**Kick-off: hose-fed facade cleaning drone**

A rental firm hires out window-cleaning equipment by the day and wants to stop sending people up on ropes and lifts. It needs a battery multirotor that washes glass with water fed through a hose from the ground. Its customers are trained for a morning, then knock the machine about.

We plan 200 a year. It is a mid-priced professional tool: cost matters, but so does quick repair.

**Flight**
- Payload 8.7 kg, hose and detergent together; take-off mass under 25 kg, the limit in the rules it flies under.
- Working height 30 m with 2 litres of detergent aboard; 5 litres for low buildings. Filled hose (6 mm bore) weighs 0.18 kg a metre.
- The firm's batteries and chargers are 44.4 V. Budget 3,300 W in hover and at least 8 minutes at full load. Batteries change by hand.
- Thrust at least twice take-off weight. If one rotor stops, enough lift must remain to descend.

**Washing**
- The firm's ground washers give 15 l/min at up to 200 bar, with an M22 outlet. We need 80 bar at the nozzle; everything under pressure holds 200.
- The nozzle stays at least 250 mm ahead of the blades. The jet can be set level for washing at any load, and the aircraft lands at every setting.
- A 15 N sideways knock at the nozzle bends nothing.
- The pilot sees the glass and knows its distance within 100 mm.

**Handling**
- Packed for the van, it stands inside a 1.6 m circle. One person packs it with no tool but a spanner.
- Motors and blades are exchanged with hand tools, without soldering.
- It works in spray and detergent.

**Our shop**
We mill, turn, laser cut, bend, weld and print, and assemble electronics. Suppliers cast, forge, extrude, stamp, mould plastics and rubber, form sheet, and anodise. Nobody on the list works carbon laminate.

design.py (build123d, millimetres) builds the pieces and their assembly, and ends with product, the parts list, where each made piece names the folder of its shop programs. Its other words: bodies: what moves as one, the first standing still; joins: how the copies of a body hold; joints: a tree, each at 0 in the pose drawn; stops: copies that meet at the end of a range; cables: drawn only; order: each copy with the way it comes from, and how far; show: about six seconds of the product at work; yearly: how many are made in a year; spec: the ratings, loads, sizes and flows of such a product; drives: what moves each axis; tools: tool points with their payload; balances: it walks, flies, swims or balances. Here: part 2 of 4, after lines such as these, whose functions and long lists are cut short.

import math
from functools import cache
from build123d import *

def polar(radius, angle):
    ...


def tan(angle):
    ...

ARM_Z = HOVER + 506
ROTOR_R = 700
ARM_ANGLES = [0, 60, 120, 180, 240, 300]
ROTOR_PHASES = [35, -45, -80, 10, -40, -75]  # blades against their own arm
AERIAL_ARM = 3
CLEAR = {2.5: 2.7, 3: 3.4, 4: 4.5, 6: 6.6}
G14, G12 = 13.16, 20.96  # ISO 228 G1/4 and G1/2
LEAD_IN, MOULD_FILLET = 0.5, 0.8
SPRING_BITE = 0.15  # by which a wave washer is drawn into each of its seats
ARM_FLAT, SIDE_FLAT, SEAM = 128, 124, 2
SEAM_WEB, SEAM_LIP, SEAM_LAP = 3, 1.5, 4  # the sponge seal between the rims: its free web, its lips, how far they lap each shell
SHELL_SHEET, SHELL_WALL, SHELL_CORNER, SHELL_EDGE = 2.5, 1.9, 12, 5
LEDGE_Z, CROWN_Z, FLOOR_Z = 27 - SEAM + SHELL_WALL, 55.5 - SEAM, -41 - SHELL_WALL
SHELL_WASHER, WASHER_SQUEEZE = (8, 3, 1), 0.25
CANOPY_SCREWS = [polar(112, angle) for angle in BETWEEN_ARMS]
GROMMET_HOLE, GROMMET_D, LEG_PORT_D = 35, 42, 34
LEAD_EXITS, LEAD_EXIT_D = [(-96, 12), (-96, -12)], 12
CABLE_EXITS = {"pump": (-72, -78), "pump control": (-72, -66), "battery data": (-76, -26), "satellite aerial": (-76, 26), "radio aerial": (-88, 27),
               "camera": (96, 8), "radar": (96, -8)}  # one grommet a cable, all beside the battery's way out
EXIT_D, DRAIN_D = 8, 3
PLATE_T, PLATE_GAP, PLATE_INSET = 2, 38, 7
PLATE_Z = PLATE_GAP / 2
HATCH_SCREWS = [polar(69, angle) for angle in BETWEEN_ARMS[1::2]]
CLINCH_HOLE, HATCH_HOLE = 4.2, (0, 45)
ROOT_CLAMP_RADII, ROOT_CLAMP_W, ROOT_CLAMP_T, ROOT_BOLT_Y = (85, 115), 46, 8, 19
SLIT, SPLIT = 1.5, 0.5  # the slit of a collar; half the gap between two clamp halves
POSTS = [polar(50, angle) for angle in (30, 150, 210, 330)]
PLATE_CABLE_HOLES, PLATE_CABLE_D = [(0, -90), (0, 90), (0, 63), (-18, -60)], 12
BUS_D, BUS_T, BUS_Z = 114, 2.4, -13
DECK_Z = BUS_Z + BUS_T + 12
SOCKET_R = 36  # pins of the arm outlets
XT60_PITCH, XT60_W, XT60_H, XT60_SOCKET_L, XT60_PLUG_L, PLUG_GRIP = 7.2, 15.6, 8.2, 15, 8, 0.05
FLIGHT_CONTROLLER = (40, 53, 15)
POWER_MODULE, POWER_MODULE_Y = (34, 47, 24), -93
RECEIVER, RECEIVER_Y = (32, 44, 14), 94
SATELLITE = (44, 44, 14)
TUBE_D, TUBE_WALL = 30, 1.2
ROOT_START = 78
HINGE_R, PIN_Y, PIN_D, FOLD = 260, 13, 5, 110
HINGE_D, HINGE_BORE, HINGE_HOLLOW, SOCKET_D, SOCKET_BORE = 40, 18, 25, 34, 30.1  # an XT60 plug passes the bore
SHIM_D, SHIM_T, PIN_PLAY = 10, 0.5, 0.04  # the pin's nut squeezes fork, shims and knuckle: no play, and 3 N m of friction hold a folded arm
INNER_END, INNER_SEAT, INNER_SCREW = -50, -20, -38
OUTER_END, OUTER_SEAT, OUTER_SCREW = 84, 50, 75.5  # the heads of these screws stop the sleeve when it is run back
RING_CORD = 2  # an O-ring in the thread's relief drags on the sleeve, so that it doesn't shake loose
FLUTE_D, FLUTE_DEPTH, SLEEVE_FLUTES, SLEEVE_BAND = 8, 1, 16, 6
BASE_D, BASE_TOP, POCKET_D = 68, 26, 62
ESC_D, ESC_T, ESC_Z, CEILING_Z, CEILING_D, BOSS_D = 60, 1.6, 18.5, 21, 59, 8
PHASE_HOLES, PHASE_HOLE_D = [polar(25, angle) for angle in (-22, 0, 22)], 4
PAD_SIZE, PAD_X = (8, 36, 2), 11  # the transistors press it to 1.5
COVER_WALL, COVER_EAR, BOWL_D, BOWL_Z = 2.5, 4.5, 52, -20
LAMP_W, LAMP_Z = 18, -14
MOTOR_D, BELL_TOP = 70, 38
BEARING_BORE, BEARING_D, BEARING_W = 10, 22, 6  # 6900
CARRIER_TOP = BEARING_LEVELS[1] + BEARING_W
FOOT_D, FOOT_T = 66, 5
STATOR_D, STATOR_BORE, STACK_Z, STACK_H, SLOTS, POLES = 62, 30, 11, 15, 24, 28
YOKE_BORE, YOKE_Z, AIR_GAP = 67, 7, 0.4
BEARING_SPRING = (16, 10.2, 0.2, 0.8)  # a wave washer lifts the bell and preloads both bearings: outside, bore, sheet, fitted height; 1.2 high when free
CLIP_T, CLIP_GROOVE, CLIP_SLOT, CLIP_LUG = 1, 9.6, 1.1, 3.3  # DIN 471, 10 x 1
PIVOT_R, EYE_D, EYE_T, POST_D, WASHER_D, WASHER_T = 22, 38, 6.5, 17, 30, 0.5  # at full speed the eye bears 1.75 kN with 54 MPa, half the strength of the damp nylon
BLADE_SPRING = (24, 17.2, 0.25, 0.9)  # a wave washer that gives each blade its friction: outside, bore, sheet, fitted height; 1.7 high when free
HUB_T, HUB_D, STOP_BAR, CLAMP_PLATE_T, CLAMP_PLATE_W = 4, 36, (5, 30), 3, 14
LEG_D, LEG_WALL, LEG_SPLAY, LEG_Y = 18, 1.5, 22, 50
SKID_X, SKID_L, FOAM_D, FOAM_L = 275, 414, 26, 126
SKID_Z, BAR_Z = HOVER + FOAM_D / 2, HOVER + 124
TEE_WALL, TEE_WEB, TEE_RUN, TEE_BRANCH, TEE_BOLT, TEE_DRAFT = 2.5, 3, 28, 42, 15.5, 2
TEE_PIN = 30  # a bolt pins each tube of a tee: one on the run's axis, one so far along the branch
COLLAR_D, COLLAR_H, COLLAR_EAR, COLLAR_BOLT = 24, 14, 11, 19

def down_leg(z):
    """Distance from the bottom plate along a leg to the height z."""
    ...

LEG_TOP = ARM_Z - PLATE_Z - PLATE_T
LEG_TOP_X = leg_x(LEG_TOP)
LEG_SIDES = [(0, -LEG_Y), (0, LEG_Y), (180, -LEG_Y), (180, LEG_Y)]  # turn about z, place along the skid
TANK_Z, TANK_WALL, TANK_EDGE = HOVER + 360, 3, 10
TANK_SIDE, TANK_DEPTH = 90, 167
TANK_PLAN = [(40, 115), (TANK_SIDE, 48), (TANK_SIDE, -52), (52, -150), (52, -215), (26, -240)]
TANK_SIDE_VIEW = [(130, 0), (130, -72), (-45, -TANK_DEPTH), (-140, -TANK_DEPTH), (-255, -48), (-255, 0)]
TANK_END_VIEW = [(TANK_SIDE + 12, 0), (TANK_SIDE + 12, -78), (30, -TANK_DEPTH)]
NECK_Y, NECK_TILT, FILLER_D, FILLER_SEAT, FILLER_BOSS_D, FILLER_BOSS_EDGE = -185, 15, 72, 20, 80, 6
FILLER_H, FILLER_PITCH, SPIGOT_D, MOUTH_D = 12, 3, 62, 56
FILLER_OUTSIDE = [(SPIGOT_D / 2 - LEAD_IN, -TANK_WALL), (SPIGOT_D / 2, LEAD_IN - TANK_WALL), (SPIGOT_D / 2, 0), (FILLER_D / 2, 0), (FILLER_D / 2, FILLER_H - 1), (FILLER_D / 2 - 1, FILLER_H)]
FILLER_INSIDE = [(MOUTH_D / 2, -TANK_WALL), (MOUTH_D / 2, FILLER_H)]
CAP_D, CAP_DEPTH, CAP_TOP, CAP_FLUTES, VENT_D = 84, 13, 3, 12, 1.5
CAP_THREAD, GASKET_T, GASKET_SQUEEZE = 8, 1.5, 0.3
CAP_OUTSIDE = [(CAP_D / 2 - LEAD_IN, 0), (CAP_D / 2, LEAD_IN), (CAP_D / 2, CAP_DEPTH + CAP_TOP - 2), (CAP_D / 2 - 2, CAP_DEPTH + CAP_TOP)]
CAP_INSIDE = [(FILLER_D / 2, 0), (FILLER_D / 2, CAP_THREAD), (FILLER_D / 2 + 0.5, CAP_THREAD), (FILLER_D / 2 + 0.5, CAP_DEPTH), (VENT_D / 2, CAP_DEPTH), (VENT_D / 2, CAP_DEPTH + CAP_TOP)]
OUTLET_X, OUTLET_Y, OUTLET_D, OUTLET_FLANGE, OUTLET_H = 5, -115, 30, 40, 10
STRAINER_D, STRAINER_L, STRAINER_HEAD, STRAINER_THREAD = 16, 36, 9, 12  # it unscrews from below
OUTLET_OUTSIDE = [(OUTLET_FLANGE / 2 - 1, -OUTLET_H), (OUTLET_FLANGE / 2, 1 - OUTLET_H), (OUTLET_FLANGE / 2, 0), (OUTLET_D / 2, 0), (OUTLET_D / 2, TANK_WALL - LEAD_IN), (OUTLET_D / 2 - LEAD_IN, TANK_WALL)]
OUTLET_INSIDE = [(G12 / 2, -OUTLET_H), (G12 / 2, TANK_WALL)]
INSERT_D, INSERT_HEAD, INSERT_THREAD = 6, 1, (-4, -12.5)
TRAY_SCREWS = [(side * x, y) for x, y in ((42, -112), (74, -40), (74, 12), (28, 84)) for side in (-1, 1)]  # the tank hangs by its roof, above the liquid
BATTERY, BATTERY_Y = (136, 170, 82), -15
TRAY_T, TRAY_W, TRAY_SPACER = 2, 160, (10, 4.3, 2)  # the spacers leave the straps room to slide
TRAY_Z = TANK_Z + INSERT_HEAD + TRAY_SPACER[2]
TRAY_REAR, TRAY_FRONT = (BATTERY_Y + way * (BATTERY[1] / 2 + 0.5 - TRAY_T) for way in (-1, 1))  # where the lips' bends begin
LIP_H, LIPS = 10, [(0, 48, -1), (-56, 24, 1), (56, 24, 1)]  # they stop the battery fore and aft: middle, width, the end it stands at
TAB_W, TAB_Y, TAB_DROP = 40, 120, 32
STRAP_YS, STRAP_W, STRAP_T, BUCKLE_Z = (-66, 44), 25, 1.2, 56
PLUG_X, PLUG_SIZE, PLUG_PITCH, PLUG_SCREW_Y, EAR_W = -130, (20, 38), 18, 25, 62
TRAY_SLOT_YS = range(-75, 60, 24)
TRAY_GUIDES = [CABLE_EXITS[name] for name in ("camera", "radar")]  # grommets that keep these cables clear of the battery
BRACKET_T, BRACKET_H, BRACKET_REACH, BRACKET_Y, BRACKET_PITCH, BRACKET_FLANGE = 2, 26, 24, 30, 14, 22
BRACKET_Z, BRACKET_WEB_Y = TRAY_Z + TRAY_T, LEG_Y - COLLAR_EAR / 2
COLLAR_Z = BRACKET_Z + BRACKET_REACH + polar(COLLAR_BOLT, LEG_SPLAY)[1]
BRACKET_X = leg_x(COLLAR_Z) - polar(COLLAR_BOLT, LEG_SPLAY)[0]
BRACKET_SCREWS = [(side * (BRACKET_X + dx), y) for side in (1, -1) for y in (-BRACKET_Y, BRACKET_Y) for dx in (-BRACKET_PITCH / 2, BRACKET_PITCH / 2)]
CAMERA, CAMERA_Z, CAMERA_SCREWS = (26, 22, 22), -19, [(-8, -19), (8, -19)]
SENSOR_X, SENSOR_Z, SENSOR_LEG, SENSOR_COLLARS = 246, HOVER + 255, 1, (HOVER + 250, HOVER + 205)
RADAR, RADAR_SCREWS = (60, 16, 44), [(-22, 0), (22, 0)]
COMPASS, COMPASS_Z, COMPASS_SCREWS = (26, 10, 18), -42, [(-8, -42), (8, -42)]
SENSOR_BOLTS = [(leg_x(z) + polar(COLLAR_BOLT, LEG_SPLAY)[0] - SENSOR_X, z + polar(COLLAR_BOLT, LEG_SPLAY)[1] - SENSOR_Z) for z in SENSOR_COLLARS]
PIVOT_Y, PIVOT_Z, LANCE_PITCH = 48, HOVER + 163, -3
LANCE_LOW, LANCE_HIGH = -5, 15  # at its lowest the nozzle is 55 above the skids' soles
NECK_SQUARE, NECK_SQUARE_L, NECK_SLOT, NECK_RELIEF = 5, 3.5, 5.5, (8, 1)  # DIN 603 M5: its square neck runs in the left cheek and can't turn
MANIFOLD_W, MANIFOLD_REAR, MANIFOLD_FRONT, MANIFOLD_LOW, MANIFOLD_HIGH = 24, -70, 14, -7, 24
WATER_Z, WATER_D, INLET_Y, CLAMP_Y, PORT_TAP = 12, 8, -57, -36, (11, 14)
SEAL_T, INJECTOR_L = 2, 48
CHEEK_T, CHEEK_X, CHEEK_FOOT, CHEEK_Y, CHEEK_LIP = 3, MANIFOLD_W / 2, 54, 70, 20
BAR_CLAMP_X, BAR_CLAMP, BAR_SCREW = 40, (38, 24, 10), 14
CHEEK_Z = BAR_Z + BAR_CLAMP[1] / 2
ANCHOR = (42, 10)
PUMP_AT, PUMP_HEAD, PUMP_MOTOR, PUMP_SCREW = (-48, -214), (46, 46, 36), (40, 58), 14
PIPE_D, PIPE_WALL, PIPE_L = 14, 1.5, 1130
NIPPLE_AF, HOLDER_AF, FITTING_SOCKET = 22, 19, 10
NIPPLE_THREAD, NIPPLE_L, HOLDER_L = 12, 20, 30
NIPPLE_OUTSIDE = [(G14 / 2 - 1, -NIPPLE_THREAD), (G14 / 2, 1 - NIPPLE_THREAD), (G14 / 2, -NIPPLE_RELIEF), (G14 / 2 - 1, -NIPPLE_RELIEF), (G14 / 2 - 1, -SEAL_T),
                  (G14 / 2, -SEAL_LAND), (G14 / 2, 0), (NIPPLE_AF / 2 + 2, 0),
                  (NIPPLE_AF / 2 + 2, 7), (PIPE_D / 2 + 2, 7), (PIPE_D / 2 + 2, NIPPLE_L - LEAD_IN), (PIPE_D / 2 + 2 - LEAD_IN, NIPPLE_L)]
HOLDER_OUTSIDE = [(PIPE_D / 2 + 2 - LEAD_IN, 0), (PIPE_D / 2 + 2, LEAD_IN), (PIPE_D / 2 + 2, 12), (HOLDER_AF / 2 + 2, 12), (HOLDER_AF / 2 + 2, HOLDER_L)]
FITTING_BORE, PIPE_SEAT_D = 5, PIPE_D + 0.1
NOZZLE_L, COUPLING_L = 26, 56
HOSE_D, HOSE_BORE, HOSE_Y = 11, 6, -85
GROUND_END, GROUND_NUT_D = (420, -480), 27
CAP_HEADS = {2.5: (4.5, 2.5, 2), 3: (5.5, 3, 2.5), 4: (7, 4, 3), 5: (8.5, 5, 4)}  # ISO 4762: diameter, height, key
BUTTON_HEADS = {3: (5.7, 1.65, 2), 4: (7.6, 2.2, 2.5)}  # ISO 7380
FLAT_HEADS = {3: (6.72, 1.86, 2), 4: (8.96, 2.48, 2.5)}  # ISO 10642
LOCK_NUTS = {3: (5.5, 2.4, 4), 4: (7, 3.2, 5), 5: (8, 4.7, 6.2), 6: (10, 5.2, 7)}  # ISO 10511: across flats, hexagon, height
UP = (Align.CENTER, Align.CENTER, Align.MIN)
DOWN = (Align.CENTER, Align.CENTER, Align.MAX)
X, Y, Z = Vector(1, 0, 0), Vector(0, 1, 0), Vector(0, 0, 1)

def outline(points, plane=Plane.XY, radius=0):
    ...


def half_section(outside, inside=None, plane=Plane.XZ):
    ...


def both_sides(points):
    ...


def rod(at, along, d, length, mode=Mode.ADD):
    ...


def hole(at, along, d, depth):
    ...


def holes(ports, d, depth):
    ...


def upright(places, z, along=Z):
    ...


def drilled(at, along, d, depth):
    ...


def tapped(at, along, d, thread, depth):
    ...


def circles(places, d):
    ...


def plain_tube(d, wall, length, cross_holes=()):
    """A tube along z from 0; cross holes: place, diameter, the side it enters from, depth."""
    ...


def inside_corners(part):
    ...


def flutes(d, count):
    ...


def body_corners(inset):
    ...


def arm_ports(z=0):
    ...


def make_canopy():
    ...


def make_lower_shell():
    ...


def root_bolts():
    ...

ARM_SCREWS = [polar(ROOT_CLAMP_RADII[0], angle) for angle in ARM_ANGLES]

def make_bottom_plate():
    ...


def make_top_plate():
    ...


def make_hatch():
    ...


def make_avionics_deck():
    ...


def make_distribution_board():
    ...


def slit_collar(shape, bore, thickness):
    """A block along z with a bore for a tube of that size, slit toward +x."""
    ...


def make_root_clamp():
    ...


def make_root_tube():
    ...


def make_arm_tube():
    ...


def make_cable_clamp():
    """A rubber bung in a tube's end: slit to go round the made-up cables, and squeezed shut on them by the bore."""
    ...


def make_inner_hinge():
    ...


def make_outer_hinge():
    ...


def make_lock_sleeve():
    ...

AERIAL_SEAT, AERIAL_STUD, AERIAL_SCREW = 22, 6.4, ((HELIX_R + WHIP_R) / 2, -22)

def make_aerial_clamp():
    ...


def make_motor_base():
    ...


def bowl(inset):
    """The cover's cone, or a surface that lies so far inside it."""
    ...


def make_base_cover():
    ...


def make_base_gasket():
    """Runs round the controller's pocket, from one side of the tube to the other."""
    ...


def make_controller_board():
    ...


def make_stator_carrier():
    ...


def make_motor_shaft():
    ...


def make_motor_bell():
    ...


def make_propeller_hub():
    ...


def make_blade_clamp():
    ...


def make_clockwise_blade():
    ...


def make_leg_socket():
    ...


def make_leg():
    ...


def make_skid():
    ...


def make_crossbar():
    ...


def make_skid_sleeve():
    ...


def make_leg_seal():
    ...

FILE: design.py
TEE_RUN_R = LEG_D / 2 + TEE_WALL
TEE_BRANCH_R = TEE_RUN_R - 0.2


def tee_bolts(angle):
    return [(TEE_BOLT / tan(angle / 2), TEE_BOLT), (-TEE_BOLT * tan(angle / 2), TEE_BOLT)]


@cache
def tee_form(angle):
    """Half a tee, solid: the run lies along x, the branch at that angle to it."""
    outer, branch = TEE_RUN_R, Vector(*polar(1, angle))
    across = branch.cross(Z) * (outer - 1)
    with BuildPart() as form:
        rod((-TEE_RUN - 2, 0, 0), X, 2 * outer, 2 * TEE_RUN + 4)
        rod((0, 0, 0), branch, 2 * TEE_BRANCH_R, TEE_BRANCH + 2)
        split(bisect_by=Plane.XY.offset(-SPLIT), keep=Keep.BOTTOM)
        web = [(TEE_RUN + 2, 0), (TEE_RUN + 2, TEE_BOLT + 5), tuple(branch * (TEE_BRANCH + 2) + across)[:2], tuple(branch * (TEE_BRANCH + 2) - across)[:2], (-TEE_RUN - 2, outer), (-TEE_RUN - 2, 0)]
        if angle == 90:
            web[1] = (TEE_RUN + 2, outer)
        if angle > 90:
            web[1], web[4] = (TEE_RUN + 2, outer), (-TEE_RUN - 2, TEE_BOLT + 5)
        extrude(outline(web, Plane.XY.offset(-SPLIT)), amount=-TEE_WEB)
        for way, reach in ((X, TEE_RUN), (-X, TEE_RUN), (branch, TEE_BRANCH)):
            split(bisect_by=Plane(way * reach - Z * SPLIT, z_dir=Z * tan(TEE_DRAFT) - way))
        fillet(inside_corners(form.part), MOULD_FILLET)
    return form.part


def tee_half(angle):
    with BuildPart() as half:
        add(tee_form(angle))
        hole((-TEE_RUN, 0, 0), X, LEG_D, 2 * TEE_RUN)
        hole((0, 0, 0), Vector(*polar(1, angle)), LEG_D + 0.02, TEE_BRANCH)
        holes(upright([*tee_bolts(angle), (0, 0), polar(TEE_PIN, angle)], 0, -Z), CLEAR[3], LEG_D)
    return half.part


def make_skid_tee_half():
    return tee_half(90)


def make_bar_tee_half():
    return tee_half(90 - LEG_SPLAY)


def make_bar_tee_mate():
    with BuildPart() as mate:
        add(make_bar_tee_half())
        mirror(about=Plane.YZ, mode=Mode.REPLACE)
    return mate.part


def collar_outline():
    with BuildSketch() as collar:
        Circle(COLLAR_D / 2)
        Rectangle(COLLAR_BOLT + 6, COLLAR_EAR, align=(Align.MIN, Align.CENTER))
        fillet([v for v in collar.vertices() if 1 < v.X < COLLAR_D / 2], 3.2)
        fillet(collar.vertices().group_by(Axis.X)[-1], 1.5)
    return collar.sketch


def make_leg_clamp():
    with BuildPart() as clamp:
        add(slit_collar(collar_outline(), LEG_D, COLLAR_H))
        hole((COLLAR_BOLT, COLLAR_EAR / 2, 0), -Y, CLEAR[4], COLLAR_EAR)
    return clamp.part


# Tank and battery

FILLER = Plane((0, NECK_Y, 0), x_dir=X, z_dir=(0, *polar(1, 90 + NECK_TILT))).offset(FILLER_SEAT)


def tank_view(points, plane, wall):
    with BuildSketch(plane) as view:
        Polygon(*points, align=None)
        if wall:
            offset(amount=-wall, kind=Kind.INTERSECTION)
    return view.sketch


@cache
def tank_form(wall=0):
    """Upright walls, flat slopes that drain to the sump, and the filler's boss; or the room that lies one wall inside."""
    with BuildPart() as form:
        extrude(tank_view(both_sides(TANK_PLAN), Plane.XY, wall), amount=TANK_DEPTH + 9, both=True)
        extrude(tank_view([(y, z or 9) for y, z in TANK_SIDE_VIEW], Plane.YZ, wall), amount=2 * TANK_SIDE, both=True, mode=Mode.INTERSECT)
        extrude(tank_view(both_sides(TANK_END_VIEW), Plane.XZ, wall), amount=4 * TANK_SIDE, both=True, mode=Mode.INTERSECT)
        fillet(form.edges(), TANK_EDGE - wall)
        with BuildPart(FILLER.offset(-wall)) as boss:
            Cylinder(FILLER_BOSS_D / 2 - wall, 2 * FILLER_SEAT, align=DOWN)
            fillet(boss.faces().sort_by(Axis(FILLER.origin, FILLER.z_dir))[-1].edges(), FILLER_BOSS_EDGE - wall)
        fillet(form.edges().filter_by(GeomType.ELLIPSE).sort_by(SortBy.LENGTH)[-1], 1.5 + wall)
    return form.part


def make_tank():
    with BuildPart() as tank:
        add(tank_form())
        add(tank_form(TANK_WALL), mode=Mode.SUBTRACT)
        hole(FILLER.origin, -FILLER.z_dir, SPIGOT_D, TANK_WALL + 1)
        hole((OUTLET_X, OUTLET_Y, -TANK_DEPTH), Z, OUTLET_D, 2 * TANK_WALL)
        holes(upright(TRAY_SCREWS, 0, -Z), INSERT_D, 2 * TANK_WALL)
    return tank.part


def make_filler_neck():
    with BuildPart() as neck:
        revolve(half_section(FILLER_OUTSIDE, FILLER_INSIDE), Axis.Z)
    return neck.part


def make_filler_cap():
    with BuildPart() as cap:
        revolve(half_section(CAP_OUTSIDE, CAP_INSIDE), Axis.Z)
        with BuildSketch():
            with Locations(*flutes(CAP_D, CAP_FLUTES)):
                Circle(FLUTE_D / 2)
        extrude(amount=CAP_DEPTH + CAP_TOP, mode=Mode.SUBTRACT)
    return cap.part


def make_cap_gasket():
    return plain_tube(FILLER_D + 0.6, (FILLER_D + 0.6 - MOUTH_D) / 2, GASKET_T)


def make_outlet_boss():
    with BuildPart() as boss:
        revolve(half_section(OUTLET_OUTSIDE, OUTLET_INSIDE), Axis.Z)
    return boss.part


def bend_sketch(plane, centre, thickness, quadrant):
    """The section of a square bend whose inside radius is one thickness."""
    with BuildSketch(plane) as bend:
        with Locations(centre):
            Circle(2 * thickness)
            Circle(thickness, mode=Mode.SUBTRACT)
            Rectangle(3 * thickness, 3 * thickness, align=tuple(Align.MIN if way > 0 else Align.MAX for way in quadrant), mode=Mode.INTERSECT)
    return bend.sketch


def bracket_web(plane=Plane.XY):
    """The arm that reaches up to the leg's clamp, from the end of the bend."""
    with BuildSketch(plane) as web:
        with Locations((2 * BRACKET_T, 0)):
            Rectangle(4, BRACKET_H, align=(Align.MIN, Align.CENTER))
        tip = polar(5.5, 75)
        Polygon(*[(x, y * way) for way in (-1, 1) for x, y in [(2 * BRACKET_T + 4, BRACKET_H / 2), (BRACKET_REACH + tip[0], tip[1])][::-way]], align=None)
        with Locations((BRACKET_REACH, 0)):
            Circle(5.5)
            Circle(CLEAR[4] / 2, mode=Mode.SUBTRACT)
    return web.sketch


def bracket_flange(plane=Plane.XY):
    with BuildSketch(plane) as flange:
        with Locations((-2 * BRACKET_T, 0)):
            Rectangle(BRACKET_FLANGE - 2 * BRACKET_T, BRACKET_H, align=(Align.MAX, Align.CENTER))
        fillet(flange.vertices().group_by(Axis.X)[0], 4)
        circles([(BRACKET_Y - BRACKET_WEB_Y, way * BRACKET_PITCH / 2) for way in (-1, 1)], CLEAR[4])
    return flange.sketch


def make_tank_bracket():
    with BuildPart() as bracket:
        extrude(bracket_web(Plane.XZ), amount=BRACKET_T)
        extrude(bend_sketch(Plane.XY, (2 * BRACKET_T, -2 * BRACKET_T), BRACKET_T, (-1, 1)), amount=BRACKET_H / 2, both=True)
        extrude(bracket_flange(Plane.YZ), amount=BRACKET_T)
    return bracket.part


def tray_floor():
    half, wing = TRAY_W / 2, BRACKET_X + BRACKET_H / 2
    right = [(TAB_W / 2, TAB_Y), (TAB_W / 2, TAB_Y - 10), (38, TRAY_FRONT + 24), (38, TRAY_FRONT), (half, TRAY_FRONT), (wing, BRACKET_WEB_Y), (wing, -BRACKET_WEB_Y),
             (half, TRAY_REAR + 10), (54, TRAY_REAR - 24), (30, TRAY_REAR - 24), (30, TRAY_REAR)]
    with BuildSketch() as floor:
        Polygon(*both_sides(right)[::-1], align=None)
        Rectangle(PLUG_SIZE[0] / 2 + 7 - PLUG_X, EAR_W, align=(Align.MAX, Align.CENTER))
        fillet([v for v in floor.vertices() if v.Y < TAB_Y - 1], 5)
        circles(TRAY_SCREWS + BRACKET_SCREWS, CLEAR[4])
        circles([(PLUG_X, -PLUG_SCREW_Y), (PLUG_X, PLUG_SCREW_Y)], CLEAR[3])
        circles(TRAY_GUIDES, EXIT_D)
        with Locations((PLUG_X, 0)):
            RectangleRounded(PLUG_SIZE[0] + 1, PLUG_SIZE[1] + 1, 1, mode=Mode.SUBTRACT)
        with Locations(*[(side * (BATTERY[0] / 2 + STRAP_T / 2), y) for side in (-1, 1) for y in STRAP_YS]):
            SlotCenterToCenter(STRAP_W, 4, rotation=90, mode=Mode.SUBTRACT)
        with Locations(*[(side * 32, y) for side in (-1, 1) for y in TRAY_SLOT_YS]):
            SlotOverall(44, 7, mode=Mode.SUBTRACT)
    return floor.sketch


def tray_lip(width, plane=Plane.XY):
    """From the end of its bend up."""
    with BuildSketch(plane) as lip:
        with Locations((0, 2 * TRAY_T)):
            Rectangle(width, LIP_H - 2 * TRAY_T, align=(Align.CENTER, Align.MIN))
        fillet(lip.vertices().group_by(Axis.Y)[-1], 2)
    return lip.sketch


def tray_tab(plane=Plane.XY):
    """The tab for the camera, from the end of the bend down."""
    with BuildSketch(plane) as tab:
        with Locations((0, -TRAY_T)):
            Rectangle(TAB_W, TAB_DROP - TRAY_T, align=(Align.CENTER, Align.MAX))
        fillet(tab.vertices().group_by(Axis.Y)[0], 5)
        circles(CAMERA_SCREWS, CLEAR[3])
    return tab.sketch


def make_battery_tray():
    with BuildPart() as tray:
        extrude(tray_floor(), amount=TRAY_T)
        extrude(bend_sketch(Plane.YZ, (TAB_Y, -TRAY_T), TRAY_T, (1, 1)), amount=TAB_W / 2, both=True)
        extrude(tray_tab(Plane.XZ.offset(-TAB_Y - 2 * TRAY_T)), amount=TRAY_T)
        for x, width, end in LIPS:
            y = TRAY_FRONT if end > 0 else TRAY_REAR
            extrude(bend_sketch(Plane.YZ.offset(x), (y, 2 * TRAY_T), TRAY_T, (end, -1)), amount=width / 2, both=True)
            extrude(tray_lip(width, Plane((x, y + 1.5 * end * TRAY_T, 0), x_dir=X, z_dir=-Y)), amount=TRAY_T / 2, both=True)
    return tray.part


def make_sensor_plate():
    with BuildPart() as plate:
        with BuildSketch():
            Polygon(SENSOR_BOLTS[0], SENSOR_BOLTS[1], COMPASS_SCREWS[0], COMPASS_SCREWS[1], RADAR_SCREWS[1], align=None)
            offset(amount=5.5)
            circles(SENSOR_BOLTS, CLEAR[4])
            circles(RADAR_SCREWS + COMPASS_SCREWS, CLEAR[3])
        extrude(amount=PLATE_T)
    return plate.part


# Lance

CHEEK_BEND = CHEEK_X + 2 * CHEEK_T
CHEEK_PIVOT = (PIVOT_Y, PIVOT_Z - CHEEK_Z)
BAR_SCREWS = [(BAR_CLAMP_X, y + dy) for y in (-LEG_Y, LEG_Y) for dy in (-BAR_SCREW, BAR_SCREW)]
PUMP_FEET = [(dx, dy) for dx in (-PUMP_SCREW, PUMP_SCREW) for dy in (-PUMP_SCREW, PUMP_SCREW)]
PUMP_SCREWS = [(dx - PUMP_AT[0], dy + PUMP_AT[1]) for dx, dy in PUMP_FEET]
SHELF_END, SHELF_X = PUMP_AT[1] - PUMP_HEAD[1] / 2, PUMP_HEAD[0] / 2 - PUMP_AT[0] + 1


def cheek_foot(shelf):
    """Lies on the crossbars; with a shelf it runs back to carry the pump."""
    rear = [(CHEEK_BEND, SHELF_END), (SHELF_X, SHELF_END), (SHELF_X, SHELF_END + 48), (CHEEK_FOOT, SHELF_END + 76)] if shelf else [(CHEEK_BEND, -CHEEK_Y - 2), (CHEEK_FOOT, -CHEEK_Y - 2)]
    with BuildSketch() as foot:
        Polygon(*rear, (CHEEK_FOOT, CHEEK_Y + 2), (CHEEK_BEND, CHEEK_Y + 2), align=None)
        fillet([v for v in foot.vertices() if v.X > CHEEK_BEND + 1], 5)
        circles(BAR_SCREWS + PUMP_SCREWS * shelf, CLEAR[4])
        circles([ANCHOR], CLEAR[6])
    return foot.sketch


def cheek_web(shelf, plane=Plane.XY):
    """Stands beside the manifold: the pivot hole and the arc in which the clamp bolt runs."""
    rear, top = SHELF_END if shelf else -CHEEK_Y - 2, CHEEK_PIVOT[1] + 20
    with BuildSketch(plane) as web:
        Polygon((rear, 2 * CHEEK_T), (CHEEK_Y + 2, 2 * CHEEK_T), (CHEEK_Y + 2, CHEEK_LIP), (PIVOT_Y + 8, top), (PIVOT_Y + CLAMP_Y - 12, top), (-LEG_Y + 20, CHEEK_LIP), (rear, CHEEK_LIP), align=None)
        fillet([v for v in web.vertices() if v.Y > 2 * CHEEK_T + 1], 5)
        circles([CHEEK_PIVOT], 5.1)
        width, overrun = (NECK_SLOT, 3) if shelf else (5.2, 0)  # the right cheek's slot is the stop
        SlotArc(Edge.make_circle(-CLAMP_Y, Plane(CHEEK_PIVOT), 180 + LANCE_LOW - overrun, 180 + LANCE_HIGH + overrun), width, mode=Mode.SUBTRACT)
    return web.sketch


def cheek(shelf):
    rear = SHELF_END if shelf else -CHEEK_Y - 2
    with BuildPart() as plate:
        extrude(cheek_foot(shelf), amount=CHEEK_T)
        extrude(bend_sketch(Plane.XZ.offset(-rear), (CHEEK_BEND, 2 * CHEEK_T), CHEEK_T, (-1, -1)), amount=rear - CHEEK_Y - 2)
        extrude(cheek_web(shelf, Plane.YZ.offset(CHEEK_X)), amount=CHEEK_T)
        if shelf:
            mirror(about=Plane.YZ, mode=Mode.REPLACE)
    return plate.part


def make_right_cheek():
    return cheek(False)


def make_left_cheek():
    return cheek(True)


def bar_clamp_outline():
    with BuildSketch() as clamp:
        RectangleRounded(*BAR_CLAMP[:2], 2)
    return clamp.sketch


def make_bar_clamp():
    with BuildPart() as clamp:
        add(slit_collar(bar_clamp_outline(), LEG_D, BAR_CLAMP[2]))
        for x in (-BAR_SCREW, BAR_SCREW):
            hole((x, BAR_CLAMP[1] / 2, 0), -Y, 4, BAR_CLAMP[1])
            hole((x, BAR_CLAMP[1] / 2, 0), -Y, CLEAR[4], BAR_CLAMP[1] / 2)
    return clamp.part


def manifold_outline():
    with BuildSketch() as side:
        with Locations((MANIFOLD_REAR, MANIFOLD_LOW)):
            Rectangle(MANIFOLD_FRONT - MANIFOLD_REAR, MANIFOLD_HIGH - MANIFOLD_LOW, align=Align.MIN)
        fillet(side.vertices().group_by(Axis.X)[0].sort_by(Axis.Y)[-1], 10)
    return side.sketch


def make_manifold():
    with BuildPart() as block:
        extrude(Plane.YZ * manifold_outline(), amount=MANIFOLD_W / 2, both=True)
        for y in (0, CLAMP_Y):
            hole((MANIFOLD_W / 2, y, 0), -X, 5.1, MANIFOLD_W)
        hole((-MANIFOLD_W / 2, CLAMP_Y, 0), X, *NECK_RELIEF)
        tapped((0, MANIFOLD_FRONT, WATER_Z), -Y, G14, *PORT_TAP)
        tapped((0, INLET_Y, MANIFOLD_LOW), Z, G14, PORT_TAP[0], WATER_Z - MANIFOLD_LOW + 2)
        drilled((0, MANIFOLD_FRONT, WATER_Z), -Y, WATER_D, MANIFOLD_FRONT - INLET_Y)
    return block.part


NIPPLE_INSIDE = [(FITTING_BORE / 2, -NIPPLE_THREAD), (FITTING_BORE / 2, NIPPLE_L - FITTING_SOCKET), (PIPE_SEAT_D / 2, NIPPLE_L - FITTING_SOCKET), (PIPE_SEAT_D / 2, NIPPLE_L)]


def hexagon_fitting(across, outside, inside):
    with BuildPart() as fitting:
        revolve(half_section(outside, inside), Axis.Z)
        with BuildSketch():
            RegularPolygon(across / 2, 6, major_radius=False)
        extrude(amount=HOLDER_L, both=True, mode=Mode.INTERSECT)
    return fitting.part


def make_lance_nipple():
    return hexagon_fitting(NIPPLE_AF, NIPPLE_OUTSIDE, NIPPLE_INSIDE)


def make_nozzle_holder():
    with BuildPart() as holder:
        add(hexagon_fitting(HOLDER_AF, HOLDER_OUTSIDE, [(PIPE_SEAT_D / 2, 0), (PIPE_SEAT_D / 2, FITTING_SOCKET), (FITTING_BORE / 2, FITTING_SOCKET), (FITTING_BORE / 2, HOLDER_L)]))
        tapped((0, 0, HOLDER_L), -Z, G14, *PORT_TAP)
    return holder.part


def make_lance_pipe():
    return plain_tube(PIPE_D, PIPE_WALL, PIPE_L)


# Bought parts

def shank_and_socket(d, length, top, key, depth):
    Cylinder(d / 2, length, align=DOWN)
    with BuildSketch(Plane.XY.offset(top)) as socket:
        RegularPolygon(key / 2, 6, major_radius=False)
    extrude(socket.sketch, amount=-depth, mode=Mode.SUBTRACT)


@cache
def make_cap_screw(d, length):
    head, high, key = CAP_HEADS[d]
    with BuildPart() as screw:
        Cylinder(head / 2, high, align=UP)
        chamfer(screw.faces().sort_by(Axis.Z)[-1].edges(), high / 10)
        shank_and_socket(d, length, high, key, 0.55 * high)
    return screw.part


@cache
def make_button_screw(d, length):
    head, high, key = BUTTON_HEADS[d]
    with BuildPart() as screw:
        revolve(half_section([(head / 2, 0), (head / 2, 0.15 * high), (0.43 * head, 0.5 * high), (0.26 * head, high)]), Axis.Z)
        shank_and_socket(d, length, high, key, 0.6 * high)
    return screw.part


@cache
def make_flat_screw(d, length):
    head, high, key = FLAT_HEADS[d]
    with BuildPart() as screw:
        Cone(d / 2, head / 2, high, align=DOWN)
        shank_and_socket(d, length, 0, key, 0.6 * high)
    return screw.part


def hexagon(across, z, high):
    with BuildSketch(Plane.XY.offset(z)) as flats:
        RegularPolygon(across / 2, 6, major_radius=False)
    extrude(flats.sketch, amount=high)


@cache
def make_lock_nut(d):
    across, body, high = LOCK_NUTS[d]
    with BuildPart() as nut:
        hexagon(across, 0, body)
        Cylinder(0.45 * across, high, align=UP)
        hole((0, 0, 0), Z, d, high)
    return nut.part


def make_wing_nut():
    with BuildPart() as nut:
        Cone(5, 4, 6.5, align=UP)
        extrude(outline(both_sides([(4.5, 2.3), (10, 6.5), (12.5, 11.5), (8.5, 13), (3.5, 6.5)]), Plane.XZ), amount=1, both=True)
        hole((0, 0, 0), Z, 5, 7)
    return nut.part


def make_ring(outside, bore, high):
    return plain_tube(outside, (outside - bore) / 2, high)


def make_standoff(length, stud):
    """M3, 5.5 across flats; with a stud it points down."""
    with BuildPart() as standoff:
        hexagon(5.5, 0, length)
        hole((0, 0, length), -Z, 3, min(length - 1.5, 6) if stud else length)
        if stud:
            Cylinder(3 / 2, stud, align=DOWN)
    return standoff.part


PIN_SHOULDER, PIN_THREAD = 20, 8


def make_shoulder_screw():
    with BuildPart() as screw:
        Cylinder(9 / 2, 4, align=UP)
        chamfer(screw.faces().sort_by(Axis.Z)[-1].edges(), 0.4)
        Cylinder((PIN_D - PIN_PLAY) / 2, PIN_SHOULDER, align=DOWN)
        shank_and_socket(4, PIN_SHOULDER + PIN_THREAD, 4, 2.5, 2.2)
    return screw.part


def make_square_neck_bolt():
    with BuildPart() as bolt:
        revolve(half_section([(6.5, 0), (6.5, 0.5), (5, 1.8), (2.5, 2.8), (1, 3)]), Axis.Z)
        Box(NECK_SQUARE, NECK_SQUARE, NECK_SQUARE_L, align=DOWN)
        Cylinder(4.98 / 2, 24, align=DOWN)
        rod((0, 0, -24), -Z, 5, 16)
    return bolt.part


def make_wave_washer(outside, bore, sheet, fitted):
    """Three waves, between seats at z = 0 and at the fitted height."""
    wave = (fitted + 2 * SPRING_BITE - sheet) / 2
    rims = [Edge.make_spline([(*polar(d / 2, angle), polar(wave, 3 * angle)[0] + wave - SPRING_BITE) for angle in range(0, 360, 10)], periodic=True) for d in (bore, outside)]
    with BuildPart() as washer:
        extrude(Face.make_surface_from_curves(*rims), amount=sheet, dir=Z)
    return washer.part


def rim_band(z, outer, inner):
    """A strip round the shells' rims, between two insets."""
    with BuildSketch(Plane.XY.offset(z)) as band:
        add(outline(body_corners(outer), radius=SHELL_CORNER - outer))
        add(outline(body_corners(inner), radius=SHELL_CORNER - inner), mode=Mode.SUBTRACT)
    return band.sketch


def make_seam_seal():
    """An H-profile that laps both shells, from one arm's grommet to the next."""
    with BuildPart() as seal:
        extrude(rim_band(-SEAM_LAP, -SEAM_LIP, SHELL_WALL + SEAM_LIP), amount=SEAM + 2 * SEAM_LAP)
        for way in (-1, 1):  # the two rims together squeeze its web by a third
            extrude(rim_band((SEAM + way * SEAM_WEB) / 2, 0, SHELL_WALL + 0.2), amount=way * SEAM_LAP, mode=Mode.SUBTRACT)
        extrude(outline([(0, 0), *(polar(2 * ARM_FLAT, angle) for angle in ARM_ANGLES[:2])]), amount=2 * SEAM_LAP, both=True, mode=Mode.INTERSECT)
        holes([(at - along * SEAM_LIP, along) for at, along in arm_ports()[:2]], GROMMET_D - 0.4, 10)
    return seal.part

def make_bearing_outer():
    with BuildPart() as ring:
        revolve(half_section([(BEARING_D / 2, 0), (BEARING_D / 2, BEARING_W)], [(9.1, 0), (9.1, 0.3), (7.05, 0.3), (7.05, BEARING_W - 0.3), (9.1, BEARING_W - 0.3), (9.1, BEARING_W)]), Axis.Z)
    return ring.part


def make_circlip():
    inner = CLIP_GROOVE / 2
    with BuildPart() as clip:
        with BuildSketch():
            with Locations((0, 0.4)):
                Circle(inner + 1.4)
            Rectangle(8.4, inner + CLIP_LUG, align=(Align.CENTER, Align.MAX))
            Circle(inner + CLIP_LUG, mode=Mode.INTERSECT)
            Circle(inner, mode=Mode.SUBTRACT)
            Rectangle(2.4, 2 * inner, align=(Align.CENTER, Align.MAX), mode=Mode.SUBTRACT)
            circles([(-2.7, -6), (2.7, -6)], 1.5)
        extrude(amount=CLIP_T)
    return clip.part


def make_o_ring(bore, cord):
    with BuildPart() as ring:
        Torus((bore + cord) / 2, cord / 2)
    return ring.part


def make_clinch_nut():
    with BuildPart() as nut:
        Cylinder(6.3 / 2, 1.5, align=UP)
        Cylinder(CLINCH_HOLE / 2, 0.9, align=DOWN)
        hole((0, 0, 1.5), -Z, 3, 3)
    return nut.part


def make_stator():
    """Laminations with 24 teeth, a coil on each."""
    with BuildPart() as stator:
        with BuildSketch(Plane.XY.offset(STACK_Z)):
            Circle(STATOR_D / 2)
            Circle(STATOR_BORE / 2, mode=Mode.SUBTRACT)
            with PolarLocations(STATOR_D / 2, SLOTS, start_angle=180 / SLOTS):
                Rectangle(22, 1.4, mode=Mode.SUBTRACT)
        extrude(amount=STACK_H)
        with BuildSketch(Plane.XY.offset(STACK_Z + STACK_H / 2)):
            with PolarLocations(STATOR_D / 2 - 6, SLOTS):
                Trapezoid(5.8, 9, 84, rotation=90)
        extrude(amount=STACK_H / 2 + 3.5, both=True)
    return stator.part


def make_magnet_ring():
    with BuildPart() as ring:
        with BuildSketch(Plane.XY.offset(YOKE_Z)):
            Circle(MOTOR_D / 2)
            Circle(YOKE_BORE / 2, mode=Mode.SUBTRACT)
        extrude(amount=CARRIER_TOP - YOKE_Z)
        with BuildSketch(Plane.XY.offset(STACK_Z)):
            with PolarLocations(STATOR_D / 2 + AIR_GAP, POLES):
                Rectangle(2.6, 5.6, align=(Align.MIN, Align.CENTER))
        extrude(amount=STACK_H)
    return ring.part


def make_block(size, edge=2):
    with BuildPart() as block:
        with BuildSketch():
            RectangleRounded(size[0], size[1], 1.5 * edge)
        extrude(amount=size[2])
        fillet(block.faces().sort_by(Axis.Z)[-1].edges(), edge / 2)
    return block.part


def make_module(size):
    """An electronics unit on foam tape, with ribs on its lid."""
    with BuildPart() as module:
        add(make_block(size))
        with Locations((0, 0, size[2])):
            with GridLocations(5, 1, 5, 1):
                Box(2, size[1] - 12, 2, mode=Mode.SUBTRACT)
    return module.part


def make_battery():
    with BuildPart() as battery:
        Box(*BATTERY, align=UP)
        fillet(battery.edges(), 4)
    return battery.part


def make_strap():
    with BuildPart() as strap:
        with BuildSketch(Plane.XZ):
            with Locations((0, (BATTERY[2] - TRAY_T) / 2)):
                RectangleRounded(BATTERY[0] + 2 * STRAP_T, BATTERY[2] + TRAY_T + 2 * STRAP_T, 2 + STRAP_T)
                RectangleRounded(BATTERY[0], BATTERY[2] + TRAY_T, 2, mode=Mode.SUBTRACT)
        extrude(amount=STRAP_W / 2, both=True)
        with Locations((BATTERY[0] / 2 + STRAP_T, 0, BUCKLE_Z)):  # the buckle, on the open right side
            Box(3, STRAP_W + 5, 16, align=(Align.MIN, Align.CENTER, Align.CENTER))
    return strap.part


def make_arm_socket():
    """XT60PW, lying on the board with its back on the origin and its mouth toward +x."""
    with BuildPart() as socket:
        Box(XT60_SOCKET_L + 2, XT60_W, XT60_H, align=(Align.MIN, Align.CENTER, Align.MIN))
        with Locations((XT60_SOCKET_L + 2, 0, XT60_H / 2)):
            Box(7, XT60_W - 2, XT60_H - 2, align=(Align.MAX, Align.CENTER, Align.CENTER), mode=Mode.SUBTRACT)
    return socket.part


def make_arm_plug():
    with BuildPart() as plug:
        with Locations((0, 0, XT60_H / 2)):
            Box(7, XT60_W - 2 + PLUG_GRIP, XT60_H - 2 + PLUG_GRIP, align=(Align.MAX, Align.CENTER, Align.CENTER))
            Box(XT60_PLUG_L, XT60_W, XT60_H - 0.4, align=(Align.MIN, Align.CENTER, Align.CENTER))
    return plug.part


POWER_SOCKET_H, POWER_PLUG_H, POWER_FLANGE = 22, 26, 3


def make_power_socket():
    with BuildPart() as socket:
        with BuildSketch():
            RectangleRounded(PLUG_SIZE[0] + 4, 2 * PLUG_SCREW_Y + 8, 4)
            circles([(0, -PLUG_SCREW_Y), (0, PLUG_SCREW_Y)], CLEAR[3])
        extrude(amount=POWER_FLANGE)
        with BuildSketch(Plane.XY.offset(-6)):
            RectangleRounded(*PLUG_SIZE, 3)
        extrude(amount=POWER_SOCKET_H + 6)
        with BuildSketch(Plane.XY.offset(-6)):
            RectangleRounded(PLUG_SIZE[0] - 3, PLUG_SIZE[1] - 3, 2)
        extrude(amount=12, mode=Mode.SUBTRACT)
    return socket.part


def make_power_plug():
    with BuildPart() as plug:
        with BuildSketch():
            RectangleRounded(PLUG_SIZE[0] - 3 + PLUG_GRIP, PLUG_SIZE[1] - 3 + PLUG_GRIP, 2)
        extrude(amount=12)
        with BuildSketch():
            RectangleRounded(*PLUG_SIZE, 3)
        extrude(amount=-POWER_PLUG_H)
    return plug.part


def make_grommet(panel_hole, bore, outside, flange):
    """For a 2 mm panel that lies below z = 0."""
    neck, rim = panel_hole / 2, outside / 2
    with BuildPart() as grommet:
        revolve(half_section([(rim, -PLATE_T - flange), (rim, -PLATE_T), (neck, -PLATE_T), (neck, 0), (rim, 0), (rim, flange)], [(bore / 2, -PLATE_T - flange), (bore / 2, flange)]), Axis.Z)
        fillet(grommet.edges().filter_by(GeomType.CIRCLE).filter_by(lambda edge: abs(edge.radius - rim) < 0.01), 0.4 * flange)
    return grommet.part


def make_position_lamp():
    with BuildPart() as lamp:
        add(bowl(-1))
        add(bowl(COVER_WALL), mode=Mode.SUBTRACT)
        with BuildSketch(Plane.YZ):
            Polygon(*both_sides([(LAMP_W / 2 - 0.5, LAMP_Z), (LAMP_W / 2, 0)]), align=None)
        extrude(amount=BASE_D, mode=Mode.INTERSECT)
        with Locations((BOWL_D / 2 - 2, 0, -SPLIT - 1)):
            Box(5, LAMP_W - 6, 6, align=(Align.MIN, Align.CENTER, Align.MAX))
        with Locations((BOWL_D / 2 + 2, 0, -SPLIT - 1)):
            Box(4, LAMP_W - 6, 6, align=(Align.MIN, Align.CENTER, Align.MAX))
    return lamp.part


def make_aerial(d, length):
    with BuildPart() as aerial:
        Cylinder(d / 2, length, align=UP)
        fillet(aerial.faces().sort_by(Axis.Z)[-1].edges(), d / 3)
        Cylinder(max(d, 9) / 2, 8, align=UP)
        Cylinder(AERIAL_STUD / 2, 5, align=DOWN)
    return aerial.part


def make_tube_plug():
    with BuildPart() as plug:
        Cylinder(LEG_D / 2 + 1, 3, align=UP)
        fillet(plug.faces().sort_by(Axis.Z)[-1].edges(), 1.5)
        Cylinder(LEG_D / 2 - LEG_WALL - 1, 11, align=DOWN)
        with Locations(*[(0, 0, -z) for z in (3, 6, 9)]):
            Cylinder(LEG_D / 2 - LEG_WALL + 0.25, 0.6)
        hole((0, 0, 0), -Z, LEG_D - 2 * LEG_WALL - 4.4, 11)
    return plug.part


def make_tank_insert():
    with BuildPart() as insert:
        Cylinder(9 / 2, INSERT_HEAD, align=UP)
        Cylinder(INSERT_D / 2, 1 - INSERT_THREAD[1], align=DOWN)
        hole((0, 0, INSERT_HEAD), -Z, 4, INSERT_HEAD - INSERT_THREAD[1])
    return insert.part


def make_strainer():
    """Screws up into the outlet, with z = 0 on its sealing face, and takes the elbow."""
    with BuildPart() as strainer:
        hexagon(24, -STRAINER_HEAD, STRAINER_HEAD)
        Cylinder(27 / 2, 2, align=DOWN)  # holds its O-ring, drawn as one with it
        Cylinder(G12 / 2, STRAINER_THREAD, align=UP)
        Cylinder(STRAINER_D / 2, STRAINER_L, align=UP)
        hole((0, 0, -STRAINER_HEAD), Z, G14, STRAINER_HEAD)
        hole((0, 0, 0), Z, 11, STRAINER_L - 2)
        holes([(Vector(0, 0, z) - way * STRAINER_D, way) for z, way in ((16, X), (23, Y), (30, X))], 5, 2 * STRAINER_D)
    return strainer.part


ELBOW_AXIS, ELBOW_REACH, LOW_TUBE = 15.5, 23.5, 8


def make_push_in_elbow():
    with BuildPart() as elbow:
        hexagon(16, 0, 5.5)
        Cylinder(G14 / 2, 7, align=DOWN)
        Cylinder(7.5, ELBOW_AXIS + 7.5, align=UP)
        rod((0, 0, ELBOW_AXIS), X, 14, ELBOW_REACH)
        hole((0, 0, -7), Z, 5.6, ELBOW_AXIS + 9)
        hole((0, 0, ELBOW_AXIS), X, 5, ELBOW_REACH)
        hole((ELBOW_REACH, 0, ELBOW_AXIS), -X, LOW_TUBE + 0.2, 15)
    return elbow.part


PUMP_PORT_Z, PUMP_PORT = 20, 36


def make_pump():
    with BuildPart() as pump:
        add(make_block(PUMP_HEAD, 4))
        rod((0, 0, PUMP_HEAD[2]), Z, PUMP_MOTOR[0], PUMP_MOTOR[1])
        fillet(pump.faces().sort_by(Axis.Z)[-1].edges(), 3)
        for way in (-X, -Y):
            rod((0, 0, PUMP_PORT_Z), way, 15, PUMP_PORT)
            hole(way * PUMP_PORT + Z * PUMP_PORT_Z, -way, LOW_TUBE + 0.2, 12)
        holes(upright(PUMP_FEET, 0), 4, 9)
    return pump.part


INJECTOR_BARB = (14, 32)  # along the injector, out from it


def make_injector():
    """Lets detergent into the lance through a non-return valve in its branch."""
    with BuildPart() as injector:
        hexagon(22, 0, INJECTOR_L)
        Cylinder(G14 / 2, 11, align=DOWN)
        rod((0, 0, INJECTOR_BARB[0]), -Y, 14, INJECTOR_BARB[1])
        revolve(half_section([(3.5, -11), (3.5, 4), (1.05, 10), (1.05, 12), (3, 30), (3, INJECTOR_L - 12), (G14 / 2, INJECTOR_L - 12), (G14 / 2, INJECTOR_L)]), Axis.Z, mode=Mode.SUBTRACT)
        hole((0, 0, INJECTOR_BARB[0]), -Y, 2, INJECTOR_BARB[1])
        hole((0, -INJECTOR_BARB[1], INJECTOR_BARB[0]), Y, LOW_TUBE + 0.2, 12)
    return injector.part


def make_nozzle():
    with BuildPart() as nozzle:
        hexagon(14, 1, 7)
        Cylinder(G14 / 2, 18)
        revolve(half_section([(9, 8), (11, NOZZLE_L - 4), (11, NOZZLE_L)], [(0, 8), (0, 16), (6, 16), (8, NOZZLE_L)]), Axis.Z)
        hole((0, 0, -9), Z, FITTING_BORE, 20)
        hole((0, 0, 0), Z, 1.6, NOZZLE_L)
    return nozzle.part


def make_hose_coupling():
    """Swivelling quick coupling with the hose's crimped end in it."""
    with BuildPart() as coupling:
        Cylinder(22 / 2, 2, align=UP)  # covers the seal
        hexagon(19, 2, 6)
        Cylinder(G14 / 2, 11, align=DOWN)
        revolve(half_section([(8.5, 8), (8.5, 12), (10.5, 13), (10.5, 28), (6, 29), (6, 33), (7.5, 34), (7.5, COUPLING_L)]), Axis.Z)
        hole((0, 0, -11), Z, HOSE_BORE, COUPLING_L + 11)
        hole((0, 0, COUPLING_L), -Z, HOSE_D, 16)
    return coupling.part


def make_ground_coupling():
    """The hose's lower end: a crimped sleeve and a hand nut for the pump's outlet."""
    with BuildPart() as coupling:
        revolve(half_section([(GROUND_NUT_D / 2 - 1, 0), (GROUND_NUT_D / 2, 1), (GROUND_NUT_D / 2, 22), (6, 26), (6, 33), (7.5, 34), (7.5, COUPLING_L)]), Axis.Z)
        hole((0, 0, 0), Z, 22, 14)
        hole((0, 0, 0), Z, HOSE_BORE, COUPLING_L)
        hole((0, 0, COUPLING_L), -Z, HOSE_D, 16)
    return coupling.part


EYE_CENTRE, EYE_RING, EYE_WIRE, EYE_THREAD = 18, 14, 4, 13


def make_eye_bolt():
    with BuildPart() as eye:
        revolve(half_section([(3, -EYE_THREAD), (3, 0), (10, 0), (10, 2.7), (2.2, 6)]), Axis.Z)
        with Locations(Plane.XZ.shift_origin((0, 0, EYE_CENTRE + 0.2))):
            Torus(EYE_RING, EYE_WIRE)
    return eye.part


def make_sensor(size, screws, level, lens=0):
    """A unit that faces +y, with tapped holes in its back."""
    with BuildPart() as sensor:
        Box(*size, align=(Align.CENTER, Align.MIN, Align.CENTER))
        fillet(sensor.edges().filter_by(Axis.Y), 4)
        if lens:
            rod((0, size[1], 0), Y, lens, 4)
        holes([(Vector(x, 0, z - level), Y) for x, z in screws], 3, 7)
    return sensor.part


# Where things stand

def facing(at, along, x_dir=None):
    return Location(Plane(at, x_dir=x_dir, z_dir=along))


def flipped(x, y, z):
    return Pos(x, y, z) * Rot(180, 0, 0)


BODY = Pos(0, 0, ARM_Z)
CANOPY = BODY * Pos(0, 0, SEAM)
ARMS = [BODY * Rot(0, 0, angle) for angle in ARM_ANGLES]
HINGES = [arm * Pos(HINGE_R, 0, 0) for arm in ARMS]
BASES = [arm * Pos(ROTOR_R, 0, 0) for arm in ARMS]
MOTORS = [base * Pos(0, 0, BASE_TOP) for base in BASES]
ROTORS = [motor * Rot(0, 0, phase) for motor, phase in zip(MOTORS, ROTOR_PHASES)]
HUBS = [rotor * Pos(0, 0, BELL_TOP) for rotor in ROTORS]
PIVOTS = [hub * Rot(0, 0, turn) * Pos(PIVOT_R, 0, 0) for hub in HUBS for turn in (0, 180)]
BLADE_SEAT = Pos(0, 0, HUB_T + WASHER_T + EYE_T / 2)
SHELL_SEATS = [CANOPY * Pos(x, y, LEDGE_Z - WASHER_SQUEEZE) for x, y in CANOPY_SCREWS] + [BODY * flipped(x, y, FLOOR_Z + WASHER_SQUEEZE) for x, y in POSTS]
CABLE_GROMMETS = [*((place, -PLATE_Z) for place in PLATE_CABLE_HOLES[2:]), (HATCH_HOLE, PLATE_Z + 2 * PLATE_T), *((place, FLOOR_Z + PLATE_T) for place in LEAD_EXITS)]
OUTWARD = facing((0, 0, 0), X, Y)  # lays a piece's z along the arm, with its y up
TUBE_SCREWS = [hinge * facing((x, side * SOCKET_D / 2, 0), Y * side) for hinge in HINGES for x in (INNER_SCREW, OUTER_SCREW) for side in (1, -1)]
OUTLETS = [arm * Pos(SOCKET_R - 2, 0, BUS_Z + BUS_T) for arm in ARMS]
LEGS = [Rot(0, 0, turn) * Pos(LEG_TOP_X, y, LEG_TOP) * Rot(0, -LEG_SPLAY, 0) for turn, y in LEG_SIDES]
SKID_TEES = [leg * facing((0, 0, -down_leg(SKID_Z)), X, Y) for leg in LEGS]
BAR_TEES = [leg * facing((0, 0, -down_leg(BAR_Z)), -Y, Z) for leg in LEGS]
COLLARS = [leg * Pos(0, 0, -down_leg(COLLAR_Z)) * Rot(0, 0, 180) for leg in LEGS] + [LEGS[SENSOR_LEG] * Pos(0, 0, -down_leg(z)) for z in SENSOR_COLLARS]
COLLAR_BOLTS = [Rot(0, 0, turn) * facing((BRACKET_X, y, BRACKET_Z + BRACKET_REACH), Y * math.copysign(1, y)) for turn, y in LEG_SIDES]
COLLAR_BOLTS += [facing((SENSOR_X + x, LEG_Y, SENSOR_Z + z), -Y) for x, z in SENSOR_BOLTS]
BRACKETS = [Rot(0, 0, turn) * facing((BRACKET_X, math.copysign(BRACKET_WEB_Y, y), BRACKET_Z), -X * math.copysign(1, y), Z) for turn, y in LEG_SIDES]
SENSORS = Pos(SENSOR_X, LEG_Y + COLLAR_EAR / 2 + PLATE_T, SENSOR_Z)
SKID_ENDS = [facing((x, way * SKID_L / 2, SKID_Z), Y * way) for x in (SKID_X, -SKID_X) for way in (-1, 1)]
TANK = Pos(0, 0, TANK_Z)
INSERTS = [TANK * Pos(x, y, 0) for x, y in TRAY_SCREWS]
CAP = TANK * Location(FILLER.offset(FILLER_H + GASKET_T - GASKET_SQUEEZE - CAP_DEPTH))
OUTLET = TANK * Pos(OUTLET_X, OUTLET_Y, -TANK_DEPTH)
ELBOW = OUTLET * Pos(0, 0, -OUTLET_H - STRAINER_HEAD) * Rot(0, 0, -35) * Rot(180, 0, 0)
TRAY = Pos(0, 0, TRAY_Z)
PACK = TRAY * Pos(0, BATTERY_Y, TRAY_T)
POWER = TRAY * Pos(PLUG_X, 0, TRAY_T)
SENSOR_FACE = TAB_Y + 2 * TRAY_T
SENSOR_SCREWS = [TRAY * facing((x, SENSOR_FACE - TRAY_T, z), -Y) for x, z in CAMERA_SCREWS] + [SENSORS * facing((x, -PLATE_T, z), -Y) for x, z in RADAR_SCREWS + COMPASS_SCREWS]
CRADLE = Pos(0, 0, CHEEK_Z)
PUMP = CRADLE * Pos(*PUMP_AT, CHEEK_T)
ANCHORS = [CRADLE * flipped(side * ANCHOR[0], ANCHOR[1], 0) for side in (1, -1)]
LANCE = Pos(0, PIVOT_Y, PIVOT_Z) * Rot(LANCE_PITCH, 0, 0)
INLET = LANCE * flipped(0, INLET_Y, MANIFOLD_LOW)
CHEEK_OUT = CHEEK_X + CHEEK_T


def on_lance(y):
    return LANCE * facing((0, y, WATER_Z), Y, X)


def tee_screws(tees, angle):
    return [tee * Pos(x, y, 0) for tee in tees for x, y in tee_bolts(angle)]


TEE_SCREWS = tee_screws(SKID_TEES, 90) + tee_screws(BAR_TEES, 90 - LEG_SPLAY)
TEE_FACE = SPLIT + TEE_WEB
SKID_PINS, BAR_PINS = ([(tee * Pos(*place), r) for tee in tees for place, r in (((0, 0), TEE_RUN_R), (polar(TEE_PIN, angle), TEE_BRANCH_R))]
                       for tees, angle in ((SKID_TEES, 90), (BAR_TEES, 90 - LEG_SPLAY)))
GROUND = facing((*GROUND_END, GROUND_NUT_D / 2), -Vector(GROUND_END[0], GROUND_END[1] - HOSE_Y), Z)


def point(place, x=0, y=0, z=0):
    return [round(v, 3) for v in (place * Pos(x, y, z)).position]


def way(place, x=0, y=0, z=0):
    return [round(v, 5) for v in ((place * Pos(x, y, z)).position - place.position).normalized()]


if __name__ == "__main__":
    root_clamp, grommet, root_tube, arm_tube = make_root_clamp(), make_grommet(GROMMET_HOLE, TUBE_D - 0.6, GROMMET_D, 2.2), make_root_tube(), make_arm_tube()
    inner_hinge, outer_hinge, lock_sleeve, hinge_pin, sleeve_ring = make_inner_hinge(), make_outer_hinge(), make_lock_sleeve(), make_shoulder_screw(), make_o_ring(SOCKET_D, RING_CORD)
    motor_base, base_cover, lamp, controller, gap_pad = make_motor_base(), make_base_cover(), make_position_lamp(), make_controller_board(), make_block(PAD_SIZE, 0.4)
    base_gasket = make_base_gasket()
    carrier, stator, magnets, bell, shaft = make_stator_carrier(), make_stator(), make_magnet_ring(), make_motor_bell(), make_motor_shaft()
    bearing_outer, bearing_inner, circlip = make_bearing_outer(), make_ring(13.8, BEARING_BORE, BEARING_W), make_circlip()
    hub, blade_clamp, blade_washer, clockwise_blade = make_propeller_hub(), make_blade_clamp(), make_ring(WASHER_D, POST_D + 0.2, WASHER_T), make_clockwise_blade()
    arm_socket, arm_plug, short_post, deck_post, shell_post, clinch_nut = make_arm_socket(), make_arm_plug(), make_standoff(6, 6), make_standoff(12, 6), make_standoff(20, 0), make_clinch_nut()
    shell_washer, cable_clamp, cable_grommet, lead_sleeve = make_ring(*SHELL_WASHER), make_cable_clamp(), make_grommet(PLATE_CABLE_D, 8, 16, 2), make_ring(PHASE_HOLE_D - 0.05, 3, BASE_TOP + FOOT_T - CEILING_Z + 2)
    leg_socket, leg, skid, crossbar, skid_sleeve, tube_plug = make_leg_socket(), make_leg(), make_skid(), make_crossbar(), make_skid_sleeve(), make_tube_plug()
    skid_tee, bar_tee, bar_tee_mate, leg_clamp, bracket = make_skid_tee_half(), make_bar_tee_half(), make_bar_tee_mate(), make_leg_clamp(), make_tank_bracket()
    insert, strap, bar_clamp, eye_bolt, seal = make_tank_insert(), make_strap(), make_bar_clamp(), make_eye_bolt(), make_ring(20.57, 13.74, SEAL_T)
    seam_seal, leg_seal, small_grommet, tray_spacer = make_seam_seal(), make_leg_seal(), make_grommet(EXIT_D, 2.7, 11, 1.5), make_ring(*TRAY_SPACER)
    hinge_shim, bearing_spring, blade_spring = make_ring(SHIM_D, PIN_D + 0.1, SHIM_T), make_wave_washer(*BEARING_SPRING), make_wave_washer(*BLADE_SPRING)
    assembly = Compound(children=[
        BODY * Pos(0, 0, -PLATE_Z - PLATE_T) * make_bottom_plate(),  # Bottom plate-1
        BODY * Pos(0, 0, PLATE_Z) * make_top_plate(),  # Top plate-1
        *[BODY * flipped(x, y, PLATE_Z) * clinch_nut for x, y in HATCH_SCREWS + CANOPY_SCREWS],  # Clinch nut
        BODY * Pos(0, 0, PLATE_Z + PLATE_T) * make_hatch(),  # Hatch-1
        *[BODY * Pos(x, y, PLATE_Z + 2 * PLATE_T) * make_button_screw(3, 6) for x, y in HATCH_SCREWS],  # Hatch screw
        *[BODY * Pos(*place, z) * cable_grommet for place, z in CABLE_GROMMETS],  # Cable grommet
        *[arm * Pos(r, 0, 0) * OUTWARD * root_clamp for arm in ARMS for r in ROOT_CLAMP_RADII],  # Root clamp
        *[BODY * Pos(x, y, PLATE_Z + PLATE_T) * make_cap_screw(3, 45) for x, y in root_bolts()],  # Root bolt
        *[BODY * flipped(x, y, -PLATE_Z - PLATE_T) * clinch_nut for x, y in root_bolts()],  # Root nut
        *[BODY * Pos(x, y, PLATE_Z + PLATE_T) * make_button_screw(3, 8) for x, y in ARM_SCREWS],  # Arm screw
        CANOPY * make_canopy(),  # Canopy-1
        *[BODY * Pos(x, y, PLATE_Z + PLATE_T) * short_post for x, y in CANOPY_SCREWS],  # Canopy post
        BODY * make_lower_shell(),  # Lower shell-1
        *[BODY * flipped(x, y, FLOOR_Z) * small_grommet for x, y in CABLE_EXITS.values()],  # Shell grommet
        *[arm * seam_seal for arm in ARMS],  # Seam seal
        *[BODY * flipped(x, y, -PLATE_Z - PLATE_T) * shell_post for x, y in POSTS],  # Shell post
        *[seat * shell_washer for seat in SHELL_SEATS],  # Shell washer
        *[seat * Pos(0, 0, SHELL_WASHER[2]) * make_button_screw(3, 6) for seat in SHELL_SEATS],  # Shell screw
        *[BODY * Pos(x, y, -PLATE_Z) * short_post for x, y in POSTS],  # Board post
        BODY * Pos(0, 0, BUS_Z) * make_distribution_board(),  # Distribution board-1
        *[outlet * arm_socket for outlet in OUTLETS],  # Arm socket
        *[outlet * Pos(XT60_SOCKET_L + 2, 0, 0) * arm_plug for outlet in OUTLETS],  # Arm plug
        *[BODY * Pos(x, y, BUS_Z + BUS_T) * deck_post for x, y in POSTS],  # Deck post
        BODY * Pos(0, 0, DECK_Z) * make_avionics_deck(),  # Avionics deck-1
        *[BODY * Pos(x, y, DECK_Z + PLATE_T) * make_button_screw(3, 6) for x, y in POSTS],  # Deck screw
        BODY * Pos(0, 0, DECK_Z + PLATE_T) * make_module(FLIGHT_CONTROLLER),  # Flight controller-1
        BODY * Pos(0, POWER_MODULE_Y, -PLATE_Z) * make_module(POWER_MODULE),  # Power module-1
        BODY * Pos(0, RECEIVER_Y, -PLATE_Z) * make_module(RECEIVER),  # Radio receiver-1
        BODY * Pos(0, 0, PLATE_Z + 2 * PLATE_T) * make_block(SATELLITE),  # Satellite receiver-1
        *[arm * Pos(ARM_FLAT - 0.4, 0, 0) * OUTWARD * grommet for arm in ARMS],  # Root grommet
        *[arm * Pos(ROOT_START, 0, 0) * OUTWARD * root_tube for arm in ARMS],  # Root tube
        ARMS[AERIAL_ARM] * make_aerial_clamp(),  # Aerial clamp-1
